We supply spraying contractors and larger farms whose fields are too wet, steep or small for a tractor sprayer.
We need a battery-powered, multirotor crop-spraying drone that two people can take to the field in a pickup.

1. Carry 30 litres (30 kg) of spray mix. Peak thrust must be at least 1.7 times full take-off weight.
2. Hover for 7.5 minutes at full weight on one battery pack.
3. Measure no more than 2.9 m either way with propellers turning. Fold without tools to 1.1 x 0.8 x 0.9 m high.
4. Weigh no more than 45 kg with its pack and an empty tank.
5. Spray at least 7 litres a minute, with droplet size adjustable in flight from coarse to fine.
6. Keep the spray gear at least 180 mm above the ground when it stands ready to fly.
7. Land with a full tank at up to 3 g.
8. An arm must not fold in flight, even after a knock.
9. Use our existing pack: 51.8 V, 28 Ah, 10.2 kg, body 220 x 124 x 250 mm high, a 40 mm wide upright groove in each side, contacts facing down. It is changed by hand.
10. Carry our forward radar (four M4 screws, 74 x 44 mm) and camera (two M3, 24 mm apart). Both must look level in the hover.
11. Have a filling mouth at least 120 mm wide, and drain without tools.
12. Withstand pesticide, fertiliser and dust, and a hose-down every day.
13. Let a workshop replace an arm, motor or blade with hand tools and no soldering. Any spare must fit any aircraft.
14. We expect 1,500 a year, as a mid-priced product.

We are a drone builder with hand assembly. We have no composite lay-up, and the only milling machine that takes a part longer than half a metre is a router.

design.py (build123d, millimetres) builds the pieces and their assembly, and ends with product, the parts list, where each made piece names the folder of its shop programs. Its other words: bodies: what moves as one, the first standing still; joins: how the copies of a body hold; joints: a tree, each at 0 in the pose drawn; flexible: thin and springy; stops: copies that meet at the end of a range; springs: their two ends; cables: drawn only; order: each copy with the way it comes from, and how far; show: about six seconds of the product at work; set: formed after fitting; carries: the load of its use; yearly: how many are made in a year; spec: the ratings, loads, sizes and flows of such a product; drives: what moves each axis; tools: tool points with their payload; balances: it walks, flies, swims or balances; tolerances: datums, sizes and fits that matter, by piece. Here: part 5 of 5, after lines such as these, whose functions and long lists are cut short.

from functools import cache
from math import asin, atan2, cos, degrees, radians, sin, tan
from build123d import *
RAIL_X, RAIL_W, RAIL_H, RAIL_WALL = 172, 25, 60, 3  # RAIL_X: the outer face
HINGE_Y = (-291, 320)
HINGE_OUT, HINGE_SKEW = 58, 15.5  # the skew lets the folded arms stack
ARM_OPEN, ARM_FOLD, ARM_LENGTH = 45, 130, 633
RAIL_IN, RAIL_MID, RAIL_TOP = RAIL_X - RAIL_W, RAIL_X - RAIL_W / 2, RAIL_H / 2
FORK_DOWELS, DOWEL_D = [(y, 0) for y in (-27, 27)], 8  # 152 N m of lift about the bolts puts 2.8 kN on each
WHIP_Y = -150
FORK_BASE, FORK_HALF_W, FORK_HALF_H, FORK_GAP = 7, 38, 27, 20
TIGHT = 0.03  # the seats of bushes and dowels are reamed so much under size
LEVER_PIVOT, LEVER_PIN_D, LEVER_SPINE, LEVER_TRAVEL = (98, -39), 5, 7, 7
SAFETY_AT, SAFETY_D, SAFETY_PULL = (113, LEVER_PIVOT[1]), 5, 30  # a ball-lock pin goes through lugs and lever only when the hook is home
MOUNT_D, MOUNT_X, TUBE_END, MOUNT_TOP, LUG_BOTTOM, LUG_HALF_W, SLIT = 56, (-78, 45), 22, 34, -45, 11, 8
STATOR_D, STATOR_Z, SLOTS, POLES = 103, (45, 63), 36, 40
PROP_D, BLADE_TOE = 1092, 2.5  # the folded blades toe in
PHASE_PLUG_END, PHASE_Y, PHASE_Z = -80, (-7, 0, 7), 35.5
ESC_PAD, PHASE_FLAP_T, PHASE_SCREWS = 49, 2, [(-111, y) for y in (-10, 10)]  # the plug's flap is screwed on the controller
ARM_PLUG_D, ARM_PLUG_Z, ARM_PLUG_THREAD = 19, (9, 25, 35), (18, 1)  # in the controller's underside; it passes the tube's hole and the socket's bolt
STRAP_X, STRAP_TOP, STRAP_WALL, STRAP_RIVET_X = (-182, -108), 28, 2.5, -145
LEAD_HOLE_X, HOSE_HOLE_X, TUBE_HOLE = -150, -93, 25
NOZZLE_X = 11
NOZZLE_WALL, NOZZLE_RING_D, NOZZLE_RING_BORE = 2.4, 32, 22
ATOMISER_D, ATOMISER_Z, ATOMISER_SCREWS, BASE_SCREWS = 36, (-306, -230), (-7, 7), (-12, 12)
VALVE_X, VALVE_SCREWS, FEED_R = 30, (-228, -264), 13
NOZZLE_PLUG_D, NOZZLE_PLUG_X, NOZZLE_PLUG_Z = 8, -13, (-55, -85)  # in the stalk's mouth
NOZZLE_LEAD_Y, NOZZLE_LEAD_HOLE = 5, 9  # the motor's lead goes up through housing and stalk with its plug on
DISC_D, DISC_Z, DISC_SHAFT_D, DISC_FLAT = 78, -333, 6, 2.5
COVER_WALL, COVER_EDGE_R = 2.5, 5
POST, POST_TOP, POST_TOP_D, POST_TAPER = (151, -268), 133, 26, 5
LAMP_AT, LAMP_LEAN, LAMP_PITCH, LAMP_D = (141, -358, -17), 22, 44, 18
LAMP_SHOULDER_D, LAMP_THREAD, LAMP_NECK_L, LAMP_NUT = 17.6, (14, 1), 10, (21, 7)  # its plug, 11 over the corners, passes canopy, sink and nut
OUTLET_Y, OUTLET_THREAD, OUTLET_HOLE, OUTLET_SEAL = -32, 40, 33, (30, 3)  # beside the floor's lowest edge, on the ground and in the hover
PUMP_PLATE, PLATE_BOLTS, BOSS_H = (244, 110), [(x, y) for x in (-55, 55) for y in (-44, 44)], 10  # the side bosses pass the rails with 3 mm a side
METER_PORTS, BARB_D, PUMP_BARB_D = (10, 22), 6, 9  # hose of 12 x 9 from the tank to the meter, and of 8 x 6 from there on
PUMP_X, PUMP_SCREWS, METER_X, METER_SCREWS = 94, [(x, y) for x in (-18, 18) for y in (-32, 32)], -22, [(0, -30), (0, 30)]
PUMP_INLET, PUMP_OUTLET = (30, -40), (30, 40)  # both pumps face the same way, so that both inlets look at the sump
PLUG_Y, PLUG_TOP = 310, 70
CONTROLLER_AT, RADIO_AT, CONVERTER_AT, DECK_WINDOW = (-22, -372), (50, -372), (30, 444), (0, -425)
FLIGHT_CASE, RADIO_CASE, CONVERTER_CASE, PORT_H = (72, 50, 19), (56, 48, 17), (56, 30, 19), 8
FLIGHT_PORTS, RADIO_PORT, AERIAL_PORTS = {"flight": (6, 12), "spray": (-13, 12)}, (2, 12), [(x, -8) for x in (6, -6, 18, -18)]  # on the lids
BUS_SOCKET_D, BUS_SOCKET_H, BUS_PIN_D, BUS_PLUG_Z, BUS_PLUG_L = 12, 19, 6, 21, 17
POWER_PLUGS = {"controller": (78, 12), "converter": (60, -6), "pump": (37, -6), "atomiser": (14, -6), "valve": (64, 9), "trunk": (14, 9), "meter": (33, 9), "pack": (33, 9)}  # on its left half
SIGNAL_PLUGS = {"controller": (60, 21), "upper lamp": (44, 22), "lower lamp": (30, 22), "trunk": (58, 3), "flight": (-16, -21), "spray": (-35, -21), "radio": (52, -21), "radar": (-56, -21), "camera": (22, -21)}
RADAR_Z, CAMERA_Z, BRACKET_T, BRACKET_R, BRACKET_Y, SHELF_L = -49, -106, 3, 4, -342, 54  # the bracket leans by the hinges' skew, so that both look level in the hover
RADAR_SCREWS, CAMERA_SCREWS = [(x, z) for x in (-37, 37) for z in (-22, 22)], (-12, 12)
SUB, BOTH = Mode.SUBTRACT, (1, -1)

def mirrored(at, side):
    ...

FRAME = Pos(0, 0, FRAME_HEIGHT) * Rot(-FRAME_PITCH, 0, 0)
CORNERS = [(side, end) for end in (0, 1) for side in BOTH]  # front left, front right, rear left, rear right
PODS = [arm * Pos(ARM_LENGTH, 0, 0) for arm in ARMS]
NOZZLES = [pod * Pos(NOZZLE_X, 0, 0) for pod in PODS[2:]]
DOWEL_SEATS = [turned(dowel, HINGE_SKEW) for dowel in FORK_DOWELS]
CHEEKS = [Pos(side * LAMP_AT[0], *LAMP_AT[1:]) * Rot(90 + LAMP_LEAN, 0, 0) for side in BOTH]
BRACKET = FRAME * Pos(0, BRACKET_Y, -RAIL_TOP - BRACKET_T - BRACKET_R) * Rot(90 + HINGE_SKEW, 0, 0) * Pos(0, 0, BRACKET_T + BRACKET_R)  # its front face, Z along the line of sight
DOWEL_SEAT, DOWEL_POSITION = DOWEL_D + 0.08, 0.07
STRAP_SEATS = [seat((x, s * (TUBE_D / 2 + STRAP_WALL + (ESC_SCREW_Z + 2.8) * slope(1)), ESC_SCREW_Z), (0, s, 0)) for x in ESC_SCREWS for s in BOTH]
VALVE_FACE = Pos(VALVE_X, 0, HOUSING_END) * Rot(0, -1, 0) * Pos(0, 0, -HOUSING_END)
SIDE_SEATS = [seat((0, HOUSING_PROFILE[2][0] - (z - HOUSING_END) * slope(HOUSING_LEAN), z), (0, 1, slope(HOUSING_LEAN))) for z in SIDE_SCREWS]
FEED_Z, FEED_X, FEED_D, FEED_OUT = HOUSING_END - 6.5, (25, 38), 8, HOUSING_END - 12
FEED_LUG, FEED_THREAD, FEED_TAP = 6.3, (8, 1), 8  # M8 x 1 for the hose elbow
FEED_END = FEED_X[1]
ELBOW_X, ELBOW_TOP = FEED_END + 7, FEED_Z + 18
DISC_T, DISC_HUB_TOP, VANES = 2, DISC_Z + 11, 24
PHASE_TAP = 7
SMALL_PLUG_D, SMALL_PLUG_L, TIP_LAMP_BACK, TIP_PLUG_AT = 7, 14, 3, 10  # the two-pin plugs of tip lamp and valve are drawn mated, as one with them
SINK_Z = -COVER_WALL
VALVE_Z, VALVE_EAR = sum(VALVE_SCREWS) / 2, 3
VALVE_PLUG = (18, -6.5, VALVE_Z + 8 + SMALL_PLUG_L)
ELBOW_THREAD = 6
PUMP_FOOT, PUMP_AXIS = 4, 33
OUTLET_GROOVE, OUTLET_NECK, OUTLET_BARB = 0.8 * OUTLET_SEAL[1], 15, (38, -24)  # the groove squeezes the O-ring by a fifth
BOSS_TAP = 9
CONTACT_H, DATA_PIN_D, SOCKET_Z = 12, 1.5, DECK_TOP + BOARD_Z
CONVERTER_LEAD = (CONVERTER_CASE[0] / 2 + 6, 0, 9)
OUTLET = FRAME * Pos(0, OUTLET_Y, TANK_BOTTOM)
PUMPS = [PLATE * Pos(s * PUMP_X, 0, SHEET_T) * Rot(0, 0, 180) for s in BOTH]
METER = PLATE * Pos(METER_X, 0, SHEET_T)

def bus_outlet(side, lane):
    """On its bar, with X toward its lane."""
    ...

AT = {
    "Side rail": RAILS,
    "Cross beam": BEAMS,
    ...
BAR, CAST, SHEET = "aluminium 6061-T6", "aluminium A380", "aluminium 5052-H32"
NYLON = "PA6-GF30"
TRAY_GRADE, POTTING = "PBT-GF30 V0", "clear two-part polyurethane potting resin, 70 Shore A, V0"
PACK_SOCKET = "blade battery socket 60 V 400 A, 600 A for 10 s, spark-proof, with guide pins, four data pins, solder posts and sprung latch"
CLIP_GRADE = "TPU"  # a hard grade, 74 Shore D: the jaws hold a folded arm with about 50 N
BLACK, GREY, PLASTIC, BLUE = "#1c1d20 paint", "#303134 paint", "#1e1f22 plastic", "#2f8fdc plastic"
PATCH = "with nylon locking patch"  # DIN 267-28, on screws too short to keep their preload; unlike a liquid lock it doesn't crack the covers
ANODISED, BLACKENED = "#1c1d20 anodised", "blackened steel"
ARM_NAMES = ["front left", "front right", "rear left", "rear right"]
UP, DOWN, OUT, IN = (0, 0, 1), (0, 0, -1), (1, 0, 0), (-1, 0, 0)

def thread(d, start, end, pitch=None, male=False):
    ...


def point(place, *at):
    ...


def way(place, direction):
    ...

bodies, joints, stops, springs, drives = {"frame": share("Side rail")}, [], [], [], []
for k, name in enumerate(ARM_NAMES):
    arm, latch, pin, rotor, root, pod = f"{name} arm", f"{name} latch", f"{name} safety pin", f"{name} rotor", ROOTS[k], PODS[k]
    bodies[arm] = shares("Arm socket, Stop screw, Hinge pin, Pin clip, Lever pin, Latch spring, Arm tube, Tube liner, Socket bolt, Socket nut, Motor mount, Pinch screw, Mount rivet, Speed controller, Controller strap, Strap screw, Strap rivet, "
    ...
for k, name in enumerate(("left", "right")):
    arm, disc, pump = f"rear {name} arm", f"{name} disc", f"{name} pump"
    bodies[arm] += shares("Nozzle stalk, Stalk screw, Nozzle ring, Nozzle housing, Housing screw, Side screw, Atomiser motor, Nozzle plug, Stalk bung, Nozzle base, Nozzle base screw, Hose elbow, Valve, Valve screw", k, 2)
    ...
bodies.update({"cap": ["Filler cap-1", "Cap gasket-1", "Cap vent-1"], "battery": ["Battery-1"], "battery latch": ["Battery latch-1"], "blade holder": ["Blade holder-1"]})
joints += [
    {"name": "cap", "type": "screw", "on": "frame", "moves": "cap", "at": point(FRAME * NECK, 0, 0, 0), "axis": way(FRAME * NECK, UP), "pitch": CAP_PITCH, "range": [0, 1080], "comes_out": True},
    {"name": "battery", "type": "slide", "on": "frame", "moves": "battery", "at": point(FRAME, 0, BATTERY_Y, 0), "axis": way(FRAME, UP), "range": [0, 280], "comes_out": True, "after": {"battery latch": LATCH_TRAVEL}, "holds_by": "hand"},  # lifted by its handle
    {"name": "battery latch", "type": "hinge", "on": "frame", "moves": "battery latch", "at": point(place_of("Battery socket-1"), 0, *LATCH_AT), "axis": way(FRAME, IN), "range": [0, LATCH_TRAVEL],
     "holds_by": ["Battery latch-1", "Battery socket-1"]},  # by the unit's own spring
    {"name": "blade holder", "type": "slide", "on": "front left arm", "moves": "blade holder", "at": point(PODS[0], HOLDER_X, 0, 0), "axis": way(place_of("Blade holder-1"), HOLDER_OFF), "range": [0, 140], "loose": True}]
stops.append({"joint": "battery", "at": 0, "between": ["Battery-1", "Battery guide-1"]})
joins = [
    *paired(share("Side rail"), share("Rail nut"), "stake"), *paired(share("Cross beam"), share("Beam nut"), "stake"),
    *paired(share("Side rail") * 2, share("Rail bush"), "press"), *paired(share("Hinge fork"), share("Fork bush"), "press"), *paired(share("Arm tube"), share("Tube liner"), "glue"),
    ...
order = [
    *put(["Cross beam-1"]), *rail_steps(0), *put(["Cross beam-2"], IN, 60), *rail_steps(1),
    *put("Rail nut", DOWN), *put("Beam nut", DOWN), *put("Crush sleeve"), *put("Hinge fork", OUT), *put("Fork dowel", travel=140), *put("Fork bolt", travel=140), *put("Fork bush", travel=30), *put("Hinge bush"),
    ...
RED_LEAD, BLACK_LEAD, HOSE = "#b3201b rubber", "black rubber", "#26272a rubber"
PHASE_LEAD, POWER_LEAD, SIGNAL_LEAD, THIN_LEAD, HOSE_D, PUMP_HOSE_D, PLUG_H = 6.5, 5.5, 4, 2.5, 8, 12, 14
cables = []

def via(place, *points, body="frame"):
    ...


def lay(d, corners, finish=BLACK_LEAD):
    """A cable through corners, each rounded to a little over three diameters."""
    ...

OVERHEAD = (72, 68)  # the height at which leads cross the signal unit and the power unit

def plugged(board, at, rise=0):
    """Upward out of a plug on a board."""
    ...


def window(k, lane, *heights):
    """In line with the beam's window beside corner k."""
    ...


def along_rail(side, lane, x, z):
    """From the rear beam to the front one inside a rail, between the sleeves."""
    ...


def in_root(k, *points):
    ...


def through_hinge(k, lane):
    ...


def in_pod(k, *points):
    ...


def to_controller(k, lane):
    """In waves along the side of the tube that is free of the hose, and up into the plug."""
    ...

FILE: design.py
for k, (side, end) in enumerate(CORNERS):
    rear = 2 + (side < 0)
    for lane, finish, s in (("plus", RED_LEAD, 1), ("minus", BLACK_LEAD, -1)):
        way_in = lane if end else f"far {lane}"
        start = [*via(bus_outlet(side, way_in), (BUS_PLUG_L, 0, BUS_PLUG_Z)), *window(rear, way_in, SOCKET_Z + BUS_PLUG_Z, None)]
        lay(POWER_LEAD, [*start, *([] if end else along_rail(side, way_in, 164, 3 * s)), *through_hinge(k, lane), *to_controller(k, lane)], finish)
    source = plugged(end, mirrored((SIGNAL_PLUGS, POWER_PLUGS)[end]["controller"], side))
    lay(SIGNAL_LEAD, [*source, *window(k, "signal", OVERHEAD[end], None), *through_hinge(k, "signal"), *to_controller(k, "signal")])
    for y in PHASE_Y:
        lay(PHASE_LEAD, in_pod(k, (PHASE_PLUG_END, y, PHASE_Z), (-54, y, PHASE_Z), (-43, y, STATOR_Z[0] - 3)))
    lay(THIN_LEAD, in_pod(k, (LEAD_HOLE_X + 6.5, 0, ARM_PLUG_Z[0]), (LEAD_HOLE_X + 6.5, 0, -4), (LEAD_HOLE_X + 45, 0, TIP_PLUG_AT), (MOUNT_X[1] - TIP_LAMP_BACK - SMALL_PLUG_L, 0, TIP_PLUG_AT)))

for j, side in enumerate(BOTH):
    k, x = 2 + j, NOZZLE_X
    barb = [VALVE_FACE * Pos(8, s * 10, VALVE_Z + s * 22) for s in BOTH]
    in_nozzle = lambda *points: via(NOZZLES[j], *points, body=f"{ARM_NAMES[k]} arm")
    past_plug = lambda y, z: in_root(k, (ARM_LENGTH + LEAD_HOLE_X + 5, y, z))
    out_of_tube = lambda dx, y, low: in_pod(k, (HOSE_HOLE_X - 22 + dx, y, -6), (HOSE_HOLE_X + 13 + dx, y, low))
    from_board = lambda name, lane, rise=0: [*plugged(1, mirrored(POWER_PLUGS[name], side), rise), *window(k, lane, OVERHEAD[1] + rise)]
    (top, foot), loop = NOZZLE_PLUG_Z, -NOZZLE_PLUG_X
    lay(SIGNAL_LEAD, [*from_board("atomiser", "nozzle"), *window(k, "nozzle", None), *through_hinge(k, "nozzle"), *past_plug(15, -9), *out_of_tube(0, -4.3, -41), *in_pod(k, (-55, 0, -41.5)), *in_nozzle((-loop, 0, -41.5), (-loop, 0, top))])
    lay(SIGNAL_LEAD, in_nozzle((-loop, 0, foot), (-loop, 0, foot - 2 * loop), (loop, 2, foot - 2 * loop), (loop, 5, foot), (-loop, 7, foot), (-loop, 7, foot - 20), (0, NOZZLE_LEAD_Y, -150), (0, NOZZLE_LEAD_Y, ATOMISER_Z[1])))
    lay(THIN_LEAD, [*from_board("valve", "valve", 3), *window(k, "valve", None), *through_hinge(k, "valve"), *past_plug(16, 7), *out_of_tube(3, -1.5, -38),
                    *in_pod(k, (-55, 14.5, -41), (x + 42, 13, -41), (x + 36, 6, -66), (x + 26, 3, -100), (x + 19, 0, -130), (x + 19, -3, -180)), *in_nozzle(*((VALVE_FACE * Pos(VALVE_PLUG) * Pos(0, 0, z)).position for z in (14, 0)))])
    meter_x = side * 13
    lay(PUMP_HOSE_D, [*via(OUTLET, *((side * (OUTLET_BARB[0] + u), 0, OUTLET_BARB[1]) for u in (0, 54))), *via(PUMPS[j], *((PUMP_INLET[0], PUMP_INLET[1] - y, PUMP_AXIS) for y in (20, 0)))], HOSE)
    lay(PUMP_HOSE_D, [*via(PUMPS[j], *((PUMP_OUTLET[0], PUMP_OUTLET[1] + y, PUMP_AXIS) for y in (0, 39))), *via(METER, *((meter_x, y, METER_PORTS[1]) for y in (-76, -36)))], HOSE)
    lay(HOSE_D, [*via(METER, *((meter_x, y, METER_PORTS[0]) for y in (-36, -52))), *via(FRAME, (METER_X + side * 30, 165, -172), (side * 80, 300, -172)), *window(k, "hose", -60, None), *through_hinge(k, "hose"), *in_root(k, (175, 13, -1.5)), *past_plug(16, -1.5), *out_of_tube(0, 2.6, -41),
                 *in_pod(k, (-50, 18, -34), (x + 47, 18, -34), (x + 41, 15, -72), (x + 27, 11, -104), (x + 20, 10, -135), (x + 20, 10, -180)), *in_nozzle((barb[0] * Pos(0, 0, 16)).position, barb[0].position)], HOSE)
    lay(HOSE_D, in_nozzle(barb[1].position, (barb[1] * Pos(0, 0, -8)).position, (ELBOW_X, 0, ELBOW_TOP + 8), (ELBOW_X, 0, ELBOW_TOP)), HOSE)
    for name, d, lanes, last in [("pump", SIGNAL_LEAD, ("hose", "far plus"), via(PUMPS[j], (-15, 60, 43), (-15, 23, PUMP_AXIS))),
                                 *([("meter", THIN_LEAD, ("meter", "trunk"), via(METER, (0, -60, 40), (0, -23, 26)))] if side < 0 else [])]:
        lay(d, [*from_board(name, lanes[0], 3), *window(k, lanes[0], 18), *window(k, lanes[1], -18, -60), *via(FRAME, (side * (62 + 2 * d), 300, -180), (side * (52 + 2 * d), 185, -180)), *last])
    converter = AT["Converter"][j]
    lay(SIGNAL_LEAD, [*via(converter, CONVERTER_LEAD, Vector(CONVERTER_LEAD) + (32, 0, 0)), *via(FRAME, (side * 96, 418, 60), (side * 92, 393, OVERHEAD[1])), *plugged(1, mirrored(POWER_PLUGS["converter"], side))[::-1]])
    lay(SIGNAL_LEAD, [*from_board("trunk", "trunk", 3), *window(k, "trunk", None), *along_rail(side, "trunk", 158, 3), *window(j, "trunk", None, OVERHEAD[0]), *plugged(0, mirrored(SIGNAL_PLUGS["trunk"], side))[::-1]])
    for s, name in zip(BOTH, ("upper lamp", "lower lamp")):
        behind = lambda back: via(FRAME * CHEEKS[j], (0, s * LAMP_PITCH / 2, SINK_Z - LAMP_NECK_L - back))
        lay(2, [*plugged(0, mirrored(SIGNAL_PLUGS[name], side), 5), *via(FRAME, (side * (128 + 4 * s), -343, 58), (side * (LAMP_AT[0] - 15 + 6 * s), -343, 26), *[(side * (LAMP_AT[0] - 12), -335, -18)] * (s < 0)), *behind(7), *behind(0)])
    to_radio = lambda n: via(AT["Radio module"][0], *((*AERIAL_PORTS[n], RADIO_CASE[2] + PORT_H + z) for z in (9, 0)))
    lay(THIN_LEAD, [*via(FRAME, (side * POST[0], POST[1], POST_TOP - COVER_WALL - 44), (side * POST[0], POST[1], 62), (side * 95, -320, 80)), *to_radio(j)])
    lay(THIN_LEAD, [*via(FRAME, (side * RAIL_MID, WHIP_Y, 8 - RAIL_TOP), (side * RAIL_MID, WHIP_Y, -8)), *along_rail(side, "aerial", 156, -3)[3:], *window(j, "aerial", None, 80), *to_radio(2 + j)])

lay(SIGNAL_LEAD, [*via(FRAME, (25, PLUG_Y + 18, 56), (25, PLUG_Y + 36, 56), (25, 380, OVERHEAD[1] - 3)), *plugged(1, POWER_PLUGS["pack"], -2)[::-1]])
for name, module_at, at, high in [*((name, AT["Flight controller"][0], at, FLIGHT_CASE[2]) for name, at in FLIGHT_PORTS.items()), ("radio", AT["Radio module"][0], RADIO_PORT, RADIO_CASE[2])]:
    lay(SIGNAL_LEAD, [*plugged(0, SIGNAL_PLUGS[name], 3), *via(module_at, *((*at, high + PORT_H + z) for z in (13, 0)))])
for name, s, last in (("radar", -1, [(-30, 12, 56), (-70, -26, 42), (-70, RADAR_Z - 14, 18), (-32, RADAR_Z, 15)]), ("camera", 1, [(-24, 12, 62), (-56, -30, 49), (-56, CAMERA_Z, 11), (-24.5, CAMERA_Z, 9)])):
    lay(SIGNAL_LEAD, [*plugged(0, SIGNAL_PLUGS[name]), *via(FRAME, *[(SIGNAL_PLUGS[name][0], -375, 64)], *((4 * s, y, z) for y, z in ((-400, 60), (DECK_WINDOW[1], 44), (DECK_WINDOW[1], 0)))), *via(BRACKET, *last)])

SPREAD = {f"{name} blade {j}": 90 + BLADE_TOE for name in ARM_NAMES for j in (1, 2)}
product = {
    "name": "Crop-spraying quadcopter, 30 L",
    "yearly": 1500,
    "pieces": {
        "Side rail": {"folder": "side_rail", "material": BAR, "finish": ANODISED},
        "Cross beam": {"folder": "cross_beam", "material": "aluminium 6063-T6", "finish": ANODISED},
        "Crush sleeve": {"bought": "spacer sleeve 9 x 6.4 x 25", "finish": "stainless steel", "material": "stainless steel 304"},
        "Rail nut": {"bought": "flush knurled rivet nut M5 for a 3 mm wall", "finish": "stainless steel", "material": "stainless steel 304", "set": True, "threads": [thread(5, (0, 0, 0), (0, 0, 11))]},
        "Beam nut": {"bought": "flush knurled rivet nut M5 for a 2 mm wall", "finish": "stainless steel", "material": "stainless steel 304", "set": True, "threads": [thread(5, (0, 0, 0), (0, 0, 11))]},
        "Hinge fork": {"folder": "hinge_fork", "material": CAST, "finish": BLACK},
        "Fork dowel": {"bought": "ISO2338 8x10 stainless"},
        "Fork bolt": {"bought": "ISO4762 M6x45 stainless", "finish": BLACKENED},
        "Hinge bush": {"bought": "flanged bronze bush 12 x 14 x 7", "finish": "bronze", "material": "phosphor bronze"},
        "Rail bush": {"bought": "push-in cable grommet 28 x 24 x 3", "finish": "black rubber", "material": "rubber EPDM"},
        "Fork bush": {"bought": "push-in cable grommet 28 x 24 x 10", "finish": "black rubber", "material": "rubber EPDM"},
        "Catch pin": {"bought": "hardened dowel pin 8 x 55, ISO 8734 type C1", "finish": "stainless steel", "material": "stainless steel 420"},
        "Stow clip": {"folder": "stow_clip", "material": CLIP_GRADE, "finish": PLASTIC},
        "Clip screw": {"bought": "ISO7380 M5x16 stainless", "finish": BLACKENED},
        "Battery guide": {"folder": "battery_guide", "material": NYLON, "finish": PLASTIC},
        "Guide screw": {"bought": "ISO7380 M5x12 stainless", "finish": BLACKENED},
        "Guide pad": {"bought": "self-adhesive microcellular foam strip 22 x 4 with a polyethylene skin", "finish": "grey rubber", "material": "foam", "grams": 2},
        "Leg socket A": {"folder": "leg_socket_a", "material": CAST, "finish": BLACK},
        "Leg socket B": {"folder": "leg_socket_b", "material": CAST, "finish": BLACK},
        "Leg socket screw": {"bought": "ISO4762 M5x16 stainless", "finish": BLACKENED},
        "Front leg": {"folder": "front_leg", "material": BAR, "finish": GREY},
        "Rear leg": {"folder": "rear_leg", "material": BAR, "finish": GREY},
        "Skid": {"folder": "skid", "material": BAR, "finish": GREY},
        "Leg bolt": {"bought": "ISO7380 M5x40 stainless", "finish": BLACKENED},
        "Leg nut": {"bought": "ISO7040 M5 stainless", "finish": BLACKENED},
        "Foot collar": {"folder": "foot_collar", "material": "rubber EPDM", "finish": "black rubber"},
        "Skid bolt": {"bought": "ISO7380 M4x35 stainless", "finish": BLACKENED},
        "Skid nut": {"bought": "ISO10511 M4 stainless", "finish": BLACKENED},
        "Front brace": {"folder": "front_brace", "material": BAR, "finish": GREY},
        "Rear brace": {"folder": "rear_brace", "material": BAR, "finish": GREY},
        "Brace clamp A": {"folder": "brace_clamp_a", "material": NYLON, "finish": PLASTIC},
        "Brace clamp B": {"folder": "brace_clamp_b", "material": NYLON, "finish": PLASTIC},
        "Gusset screw": {"bought": "ISO7380 M4x14 stainless", "finish": BLACKENED},
        "Gusset nut": {"bought": "ISO10511 M4 stainless", "finish": BLACKENED},
        "Brace bolt": {"bought": "ISO7380 M4x35 stainless", "finish": BLACKENED},
        "Brace nut": {"bought": "ISO10511 M4 stainless", "finish": BLACKENED},
        "Arm socket": {"folder": "arm_socket", "material": CAST, "finish": BLACK},
        "Stop screw": {"bought": "ISO4026 M6x8 stainless, with locking patch", "finish": BLACKENED},
        "Hinge pin": {"folder": "hinge_pin", "material": "stainless steel 303", "finish": "stainless steel"},
        "Pin clip": {"bought": "DIN6799 10 stainless", "flexible": True},
        "Latch lever": {"folder": "latch_lever", "material": CAST, "finish": BLACK},
        "Lever pin": {"bought": "hardened dowel pin 5 x 20, ISO 8734 type C1", "finish": "stainless steel", "material": "stainless steel 420"},
        "Latch spring": {"folder": "latch_spring", "material": "stainless steel 304", "finish": "stainless steel"},
        "Safety pin": {"bought": "ball-lock pin 5 x 20, with push button", "finish": "stainless steel", "material": "stainless steel 304"},
        "Arm tube": {"bought": "carbon fibre tube 50 x 46, cut to 595 and drilled", "finish": "#15171a plastic", "material": "carbon fibre", "grams": 280},
        "Arm plug": {"bought": "sealed keyed plug with collar M18 x 1, two poles of 80 A and 150 A peak, six small pins", "finish": PLASTIC, "material": "PA6", "grams": 22, "threads": [thread(ARM_PLUG_THREAD[0], (0, 0, ARM_PLUG_Z[1]), (0, 0, ARM_PLUG_Z[2] - 1), ARM_PLUG_THREAD[1], True)]},
        "Tube liner": {"bought": "rubber edge strip, bent to a 25 mm hole", "finish": "black rubber", "material": "rubber EPDM"},  # drawn flush with the tube
        "Socket bolt": {"bought": "ISO4762 M5x70 stainless", "finish": BLACKENED},
        "Socket nut": {"bought": "ISO7040 M5 stainless", "finish": BLACKENED},
        "Motor mount": {"folder": "motor_mount", "material": CAST, "finish": BLACK},
        "Pinch screw": {"bought": "ISO4762 M4x25 stainless", "finish": BLACKENED},
        "Mount rivet": {"bought": "RIVET 4x6.5"},  # a stainless blind rivet, set from outside

        "Speed controller": {"bought": "potted brushless speed controller 14S 60 V, 80 A, 150 A peak, PWM and CAN, with sockets for supply and motor", "finish": BLACK, "material": "aluminium", "grams": 330,
                             "threads": [*(thread(3, (place * Pos(0, 0, -STRAP_WALL)).position, (place * Pos(0, 0, -10)).position) for place in STRAP_SEATS), *(thread(3, (x, y, ESC_PAD), (x, y, ESC_PAD - PHASE_TAP)) for x, y in PHASE_SCREWS),
                                         thread(ARM_PLUG_THREAD[0], (LEAD_HOLE_X, 0, ARM_PLUG_Z[1]), (LEAD_HOLE_X, 0, ARM_PLUG_Z[2]), ARM_PLUG_THREAD[1])]},
        "Phase plug": {"bought": "sealed three-pole plug with 6 mm pins, 80 A, 150 A peak", "finish": PLASTIC, "material": "PA6", "grams": 28},
        "Phase screw": {"bought": "ISO7380 M3x8 stainless", "finish": BLACKENED},
        "Controller strap": {"folder": "controller_strap", "material": NYLON, "finish": PLASTIC},
        "Strap screw": {"bought": "ISO7380 M3x8 stainless", "finish": BLACKENED},
        "Strap rivet": {"bought": "RIVET 4x4.5"},  # a blind rivet, set from outside
        "Tip lens": {"folder": "tip_lens", "material": "PC", "finish": "clear"},
        "Tip lamp": {"bought": "LED disc lamp 12 V 2 W, with a two-pin plug", "finish": "white plastic", "material": "aluminium", "grams": 10},
        "Lens screw": {"bought": "ISO7380 M3x8 stainless", "finish": BLACKENED},
        "Ear screw": {"bought": "ISO7380 M3x10 stainless", "finish": BLACKENED},
        "Motor base": {"folder": "motor_base", "material": CAST, "finish": BLACK},
        "Base screw": {"bought": "ISO4762 M4x12 stainless", "finish": BLACKENED},
        "Bearing outer ring": {"bought": "BEARING 6002"},  # sealed, with C3 play
        "Bearing inner ring": {"bought": "BEARING 6002"},
        "Bearing spacer": {"bought": "ground spacer sleeve 20 x 15.1 x 17", "finish": "stainless steel", "material": "stainless steel 304"},
        "Preload washer": {"bought": "wave spring washer for a 32 mm bearing, 2.6 high when free, 100 N at 1.5", "finish": "stainless steel", "material": "stainless spring steel 301"},
        "Stator": {"bought": "frameless outrunner motor 103 x 18, 36N40P, 90 rpm/V, 52 V 3000 W", "finish": "copper", "material": "steel and copper", "grams": 780},
        "Motor shaft": {"folder": "motor_shaft", "material": "stainless steel 303", "finish": "stainless steel"},
        "Magnet ring": {"bought": "frameless outrunner motor 103 x 18, 36N40P, 90 rpm/V, 52 V 3000 W", "finish": BLACK, "material": "steel", "grams": 215},
        "Motor bell": {"folder": "motor_bell", "material": CAST, "finish": BLACK},
        "Balance putty": {"bought": "epoxy balancing putty", "finish": "blue plastic", "material": "epoxy resin", "grams": 0.3},
        "Shaft washer": {"bought": "large washer ISO 7093 M6", "finish": "stainless steel", "material": "stainless steel 304"},
        "Shaft screw": {"bought": f"ISO4762 M6x12 stainless, {PATCH}", "finish": BLACKENED},
        "Propeller hub": {"folder": "propeller_hub", "material": "aluminium 7075-T6", "finish": ANODISED},
        "Hub screw": {"bought": "ISO4762 M4x12 stainless", "finish": BLACKENED},
        "Pivot sleeve": {"bought": "ground spacer sleeve 12 x 6.2 x 20", "finish": "stainless steel", "material": "stainless steel 304"},
        "Friction washer": {"bought": "nylon thrust washer 13 x 24 x 1", "finish": "white plastic", "material": "PA6"},
        "Wave washer": {"bought": "wave spring washer 13 x 24 x 0.3, 2.3 high when free, 120 N at 1.5", "finish": "stainless steel", "material": "stainless spring steel 301"},
        "Blade CW": {"folder": "blade_cw", "material": NYLON, "finish": "#45484c plastic"},
        "Blade CCW": {"folder": "blade_ccw", "material": NYLON, "finish": "#45484c plastic"},
        "Root bush": {"bought": "knurled bronze bush 12 x 16 x 12, for moulding in", "finish": "bronze", "material": "phosphor bronze"},
        "Hub bar": {"folder": "hub_bar", "material": BAR, "finish": ANODISED},
        "Pivot screw": {"bought": "ISO7380 M6x30 stainless", "finish": BLACKENED},
        "Blade holder": {"folder": "blade_holder", "material": CLIP_GRADE, "finish": "dark grey plastic"},
        "Nozzle stalk": {"folder": "nozzle_stalk", "material": NYLON, "finish": PLASTIC},
        "Stalk screw": {"bought": "ISO4762 M3x10 stainless", "finish": BLACKENED},
        "Nozzle ring": {"folder": "nozzle_ring", "material": BAR, "finish": "aluminium"},
        "Nozzle housing": {"folder": "nozzle_housing", "material": NYLON, "finish": PLASTIC},
        "Housing screw": {"bought": "ISO4762 M3x50 stainless", "finish": BLACKENED},
        "Side screw": {"bought": "ISO7380 M3x8 stainless", "finish": BLACKENED},
        "Atomiser motor": {"bought": "sealed brushless motor 36 x 76 with driver, 52 V 80 W, 15000 rpm", "finish": "aluminium", "material": "steel", "grams": 260, "threads": [*(thread(3, (x, 0, ATOMISER_Z[1]), (x, 0, ATOMISER_Z[1] - 9)) for x in ATOMISER_SCREWS), *(thread(3, (0, y, ATOMISER_Z[0]), (0, y, ATOMISER_Z[0] + 9)) for y in BASE_SCREWS),
                                       *(thread(3, point(place, 0, 0, -NOZZLE_WALL), point(place, 0, 0, -10)) for place in SIDE_SEATS)]},
        "Atomiser shaft": {"bought": "sealed brushless motor 36 x 76 with driver, 52 V 80 W, 15000 rpm", "finish": "stainless steel", "material": "stainless steel", "grams": 14, "threads": [thread(3, (0, 0, DISC_Z + DISC_T), (0, 0, DISC_Z + DISC_T + 8))]},
        "Nozzle plug": {"bought": "sealed keyed in-line plug pair 8 x 30, four pins, 60 V 3 A", "finish": PLASTIC, "material": "PA6", "grams": 4},
        "Stalk bung": {"bought": "closed-cell foam disc 47 x 15, punched and slit", "finish": "grey rubber", "material": "foam", "grams": 1},
        "Nozzle base": {"folder": "nozzle_base", "material": NYLON, "finish": PLASTIC},
        "Nozzle base screw": {"bought": "ISO7380 M3x16 stainless", "finish": BLACKENED},
        "Hose elbow": {"bought": "swivel hose elbow M8 x 1 with seal and 6 mm barb", "finish": PLASTIC, "material": "PP", "grams": 4, "threads": [thread(FEED_THREAD[0], (FEED_END, 0, FEED_Z), (FEED_END - ELBOW_THREAD, 0, FEED_Z), FEED_THREAD[1], True)]},
        "Spray disc": {"folder": "spray_disc", "material": "acetal (POM)", "finish": PLASTIC},
        "Disc screw": {"bought": "ISO7380 M3x8 stainless", "finish": BLACKENED},
        "Valve": {"bought": "solenoid valve 12 V 4 W, normally shut, 6 mm barbs, with a two-pin plug", "finish": PLASTIC, "material": "PP", "grams": 60},
        "Valve screw": {"bought": "TAPPING 2.2x9.5 stainless"},
        "Front deck": {"folder": "front_deck", "material": SHEET, "finish": ANODISED},
        "Rear deck": {"folder": "rear_deck", "material": SHEET, "finish": ANODISED},
        "Deck screw": {"bought": f"ISO7380 M5x12 stainless, {PATCH}", "finish": BLACKENED},
        "Cable bush": {"bought": "push-in cable grommet 28 x 24 x 5", "finish": "black rubber", "material": "rubber EPDM"},
        "Standoff": {"bought": "STANDOFF M3x6"},
        "Signal tray": {"folder": "signal_tray", "material": TRAY_GRADE, "finish": PLASTIC},
        "Signal board": {"folder": "signal_board", "material": "FR4", "finish": "green"},
        "Signal potting": {"bought": POTTING, "finish": "clear", "material": "polyurethane rubber"},
        "Power tray": {"folder": "power_tray", "material": TRAY_GRADE, "finish": PLASTIC},
        "Plus bar": {"folder": "plus_bar", "material": "copper", "finish": "tin"},
        "Minus bar": {"folder": "minus_bar", "material": "copper", "finish": "tin"},
        "Power board": {"folder": "power_board", "material": "FR4", "finish": "black"},
        "Tap pin": {"bought": "tinned copper solder pin 3 x 5", "finish": "tin", "material": "copper"},
        "Bus socket": {"bought": "sealed one-pole socket 6 mm with solder post, 80 A, 150 A peak, keyed plus or minus", "finish": PLASTIC, "material": "PA6 and tinned copper", "grams": 8},
        "Power potting": {"bought": POTTING, "finish": "clear", "material": "polyurethane rubber"},
        "Bus plug": {"bought": "sealed one-pole angle plug 6 mm, 80 A, 150 A peak, keyed plus or minus", "finish": PLASTIC, "material": "PA6", "grams": 10},
        "Float ring": {"bought": "silicone foam ring 15 x 8 x 4", "finish": "grey rubber", "material": "foam"},
        "Float sleeve": {"bought": "flanged spacer sleeve 8 x 5.3 x 4.2, flange 22", "finish": "stainless steel", "material": "stainless steel 304"},
        "Float nut": {"bought": "CLINCH M5"},
        "Board screw": {"bought": "ISO7380 M3x8 stainless", "finish": BLACKENED},
        "Damping pad": {"bought": "self-adhesive damping pad 44 x 26 x 3", "finish": "grey rubber", "material": "foam", "grams": 3},
        "Flight controller": {"bought": "sealed flight controller with inertial unit, compass, barometer, two supply inputs behind diodes of their own and two isolated CAN ports, 12 V 5 W", "finish": "dark grey paint", "material": "aluminium", "grams": 130},
        "Radio module": {"bought": "sealed radio link and RTK receiver, 12 V 5 W", "finish": BLACK, "material": "aluminium", "grams": 90},
        "Converter": {"bought": "potted DC converter 60 V to 12 V 60 W, with lead and plug", "finish": "aluminium", "material": "aluminium", "grams": 80},
        "Battery socket": {"bought": PACK_SOCKET, "finish": PLASTIC, "material": "PA6", "grams": 280},
        "Battery latch": {"bought": PACK_SOCKET, "finish": PLASTIC, "material": "PA6-GF30", "grams": 10},
        "Socket screw": {"bought": "ISO7380 M5x16 stainless", "finish": BLACKENED},
        "Radar bracket": {"folder": "radar_bracket", "material": SHEET, "finish": ANODISED},
        "Bracket screw": {"bought": f"ISO7380 M5x12 stainless, {PATCH}", "finish": BLACKENED},
        "Radar": {"bought": "obstacle radar 77 GHz, 12 V 3 W", "finish": PLASTIC, "material": "PC", "grams": 170},
        "Radar screw": {"bought": "ISO7380 M4x35 stainless", "finish": BLACKENED},
        "Camera": {"bought": "FPV camera 12 V 2 W", "finish": "grey plastic", "material": "PC", "grams": 60, "threads": [thread(3, (x, 0, 0), (x, 0, 8)) for x in CAMERA_SCREWS]},
        "Camera screw": {"bought": "ISO7380 M3x10 stainless", "finish": BLACKENED},
        "Radio whip": {"bought": "whip antenna 2.4 GHz, M5 stud", "finish": PLASTIC, "material": "TPE", "grams": 20, "threads": [thread(5, (0, 0, 0), (0, 0, -8), male=True)]},
        "Canopy": {"folder": "canopy", "material": "ASA", "finish": BLUE},
        "Position antenna": {"bought": "helical RTK antenna", "finish": PLASTIC, "material": "PC", "grams": 25},
        "Cheek insert": {"folder": "cheek_insert", "material": "ASA", "finish": PLASTIC},
        "Spot lamp": {"bought": "LED spot lamp 12 V 3 W with neck M14 x 1", "finish": "chrome", "material": "aluminium", "grams": 13, "threads": [thread(LAMP_THREAD[0], (0, 0, SINK_Z), (0, 0, SINK_Z - LAMP_NECK_L), LAMP_THREAD[1], True)]},
        "Lamp sink": {"folder": "lamp_sink", "material": SHEET, "finish": ANODISED},
        "Lamp nut": {"bought": "ISO4035 M14x1 stainless"},
        "Insert screw": {"bought": "TAPPING 2.9x9.5 stainless"},
        "Rear cover": {"folder": "rear_cover", "material": "ASA", "finish": BLUE},
        "Cover sleeve": {"bought": "knurled spacer sleeve 6.5 x 4.3 x 2.5, a compression limiter for M4", "finish": BLACKENED, "material": "stainless steel 304"},
        "Cover screw": {"bought": f"ISO7380 M4x8 stainless, {PATCH}", "finish": BLACKENED},
        "Clinch nut": {"bought": "CLINCH M4"},
        "Tank": {"folder": "tank", "material": "HDPE", "finish": "#e6e6e4 plastic"},
        "Neck ring": {"folder": "neck_ring", "material": "HDPE", "finish": "#e6e6e4 plastic"},
        "Filler cap": {"folder": "filler_cap", "material": "PP", "finish": PLASTIC},
        "Cap gasket": {"folder": "cap_gasket", "material": "foam", "finish": "white plastic"},  # closed-cell polyethylene
        "Cap vent": {"bought": "umbrella check valve 22 mm", "finish": "black rubber", "material": "rubber FKM"},
        "Filler strainer": {"bought": "filler strainer basket 138 x 95, 0.5 mm mesh", "finish": PLASTIC, "material": "PP", "grams": 55},
        "Outlet neck": {"bought": "spin-weld tank fitting M40 x 2", "finish": "#e6e6e4 plastic", "material": "HDPE", "threads": [thread(OUTLET_THREAD, (0, 0, -3), (0, 0, -OUTLET_NECK), 2, True)]},
        "Tank outlet": {"bought": "strainer bowl with union nut M40 x 2 and two 9 mm barbs", "finish": PLASTIC, "material": "PP", "grams": 45, "threads": [thread(OUTLET_THREAD, (0, 0, -5), (0, 0, -OUTLET_NECK), 2)]},
        "Outlet seal": {"bought": "ORING 30x3", "material": "rubber FKM"},
        "Tank boss": {"bought": "spin-weld boss 24 x 10 with a blind M6 insert", "finish": "#e6e6e4 plastic", "material": "HDPE", "grams": 9, "threads": [thread(6, (0, 0, BOSS_H), (0, 0, BOSS_H - BOSS_TAP))]},
        "Pump plate": {"folder": "pump_plate", "material": SHEET, "finish": ANODISED},
        "Plate screw": {"bought": "ISO7380 M6x12 stainless", "finish": BLACKENED},
        "Pump": {"bought": "brushless motor with driver and impeller pump head, magnetic coupling, 52 V 80 W, 4 L/min at 1.2 bar, 9 mm barbs", "finish": PLASTIC, "material": "PP", "grams": 480},
        "Pump impeller": {"bought": "brushless motor with driver and impeller pump head, magnetic coupling, 52 V 80 W, 4 L/min at 1.2 bar, 9 mm barbs", "finish": "white plastic", "material": "PP", "grams": 90},
        "Flow meter": {"bought": "two-channel flow meter with empty-tank sensor, 12 V 1 W, barbs 9 mm in and 6 mm out", "finish": PLASTIC, "material": "PP", "grams": 160},
        "Pump screw": {"bought": "ISO7380 M4x8 stainless", "finish": BLACKENED},
        "Tank bracket": {"folder": "tank_bracket", "material": SHEET, "finish": ANODISED},
        "Tank washer": {"bought": "heavy washer DIN 7349 M6", "finish": BLACKENED, "material": "stainless steel 304"},
        "Tank screw": {"bought": "ISO7380 M6x12 stainless", "finish": BLACKENED},
        "Foot washer": {"bought": "heavy washer DIN 7349 M5", "finish": BLACKENED, "material": "stainless steel 304"},
        "Foot screw": {"bought": f"ISO7380 M5x12 stainless, {PATCH}", "finish": BLACKENED},
        "Battery": {"bought": "lithium battery pack 14S 51.8 V 28 Ah with protection, thermistor, power switch and a fuel gauge on isolated CAN", "finish": "#5d5a55 plastic", "material": "lithium cells", "grams": 10200},
    },
    "tolerances": {
        "Side rail": {"features": [{"at": [s * (RAIL_W - RAIL_WALL) / 2, round(hinge + y, 3), round(z, 3)], "d": DOWEL_SEAT, "size": "H7", "position": DOWEL_POSITION} for s in BOTH for hinge in HINGE_Y for y, z in DOWEL_SEATS[:1]]},
        "Hinge fork": {"features": [{"at": [FORK_BASE / 2 - HINGE_OUT, y, z], "d": DOWEL_D - TIGHT, "size": "H7", "position": DOWEL_POSITION} for y, z in FORK_DOWELS]}},
    "bodies": bodies,
    "joins": joins,
    "joints": joints,
    "stops": stops,
    "springs": springs,
    "drives": drives,
    "tools": [{"on": "Tank-1", "at": point(FRAME, 0, -40, 0), "payload_kg": 30}],
    "balances": True,
    "carries": [{"on": ["Tank-1"], "newtons": 300}],
    "cables": cables,
    "order": order,
    "show": [
        {"move": {"blade holder": 140}, "seconds": 0.5},
        {"move": SPREAD, "seconds": 1},
        {"light": True, "seconds": 0.3},
        {"move": {**{f"{name} rotor": 1440 for name in ARM_NAMES}, **{f"{side} {axis}": 2880 for side in ("left", "right") for axis in ("disc", "pump")}}, "seconds": 3, "steady": True},
        {"move": dict.fromkeys(SPREAD, 0), "seconds": 0.8},
        {"move": {f"{name} safety pin": SAFETY_PULL for name in ARM_NAMES}, "seconds": 0.2},
        {"move": {f"{name} latch": LEVER_TRAVEL for name in ARM_NAMES}, "seconds": 0.3},
        {"move": {f"{name} fold": ARM_FOLD for name in ARM_NAMES[2:]}, "seconds": 1},
        {"move": {f"{name} fold": ARM_FOLD for name in ARM_NAMES[:2]}, "seconds": 1}],
    "spec": {"grams": 29800 + 10200, "volts": 51.8, "watts": 9900, "run_hours": 0.125,
             "flows": [{"of": "water", "bar": 0.3, "in": point(nozzle, ELBOW_X, 0, ELBOW_TOP - 1), "out": point(nozzle, FEED_R, 0, FEED_OUT + 2), "bore": 4} for nozzle in NOZZLES],
             "loads": [{"on": f"Motor mount-{k + 1}", "newtons": 340, "way": way(PODS[k], UP), "at": point(PODS[k], 0, 0, MOUNT_TOP)} for k in (0, 2)]},
}
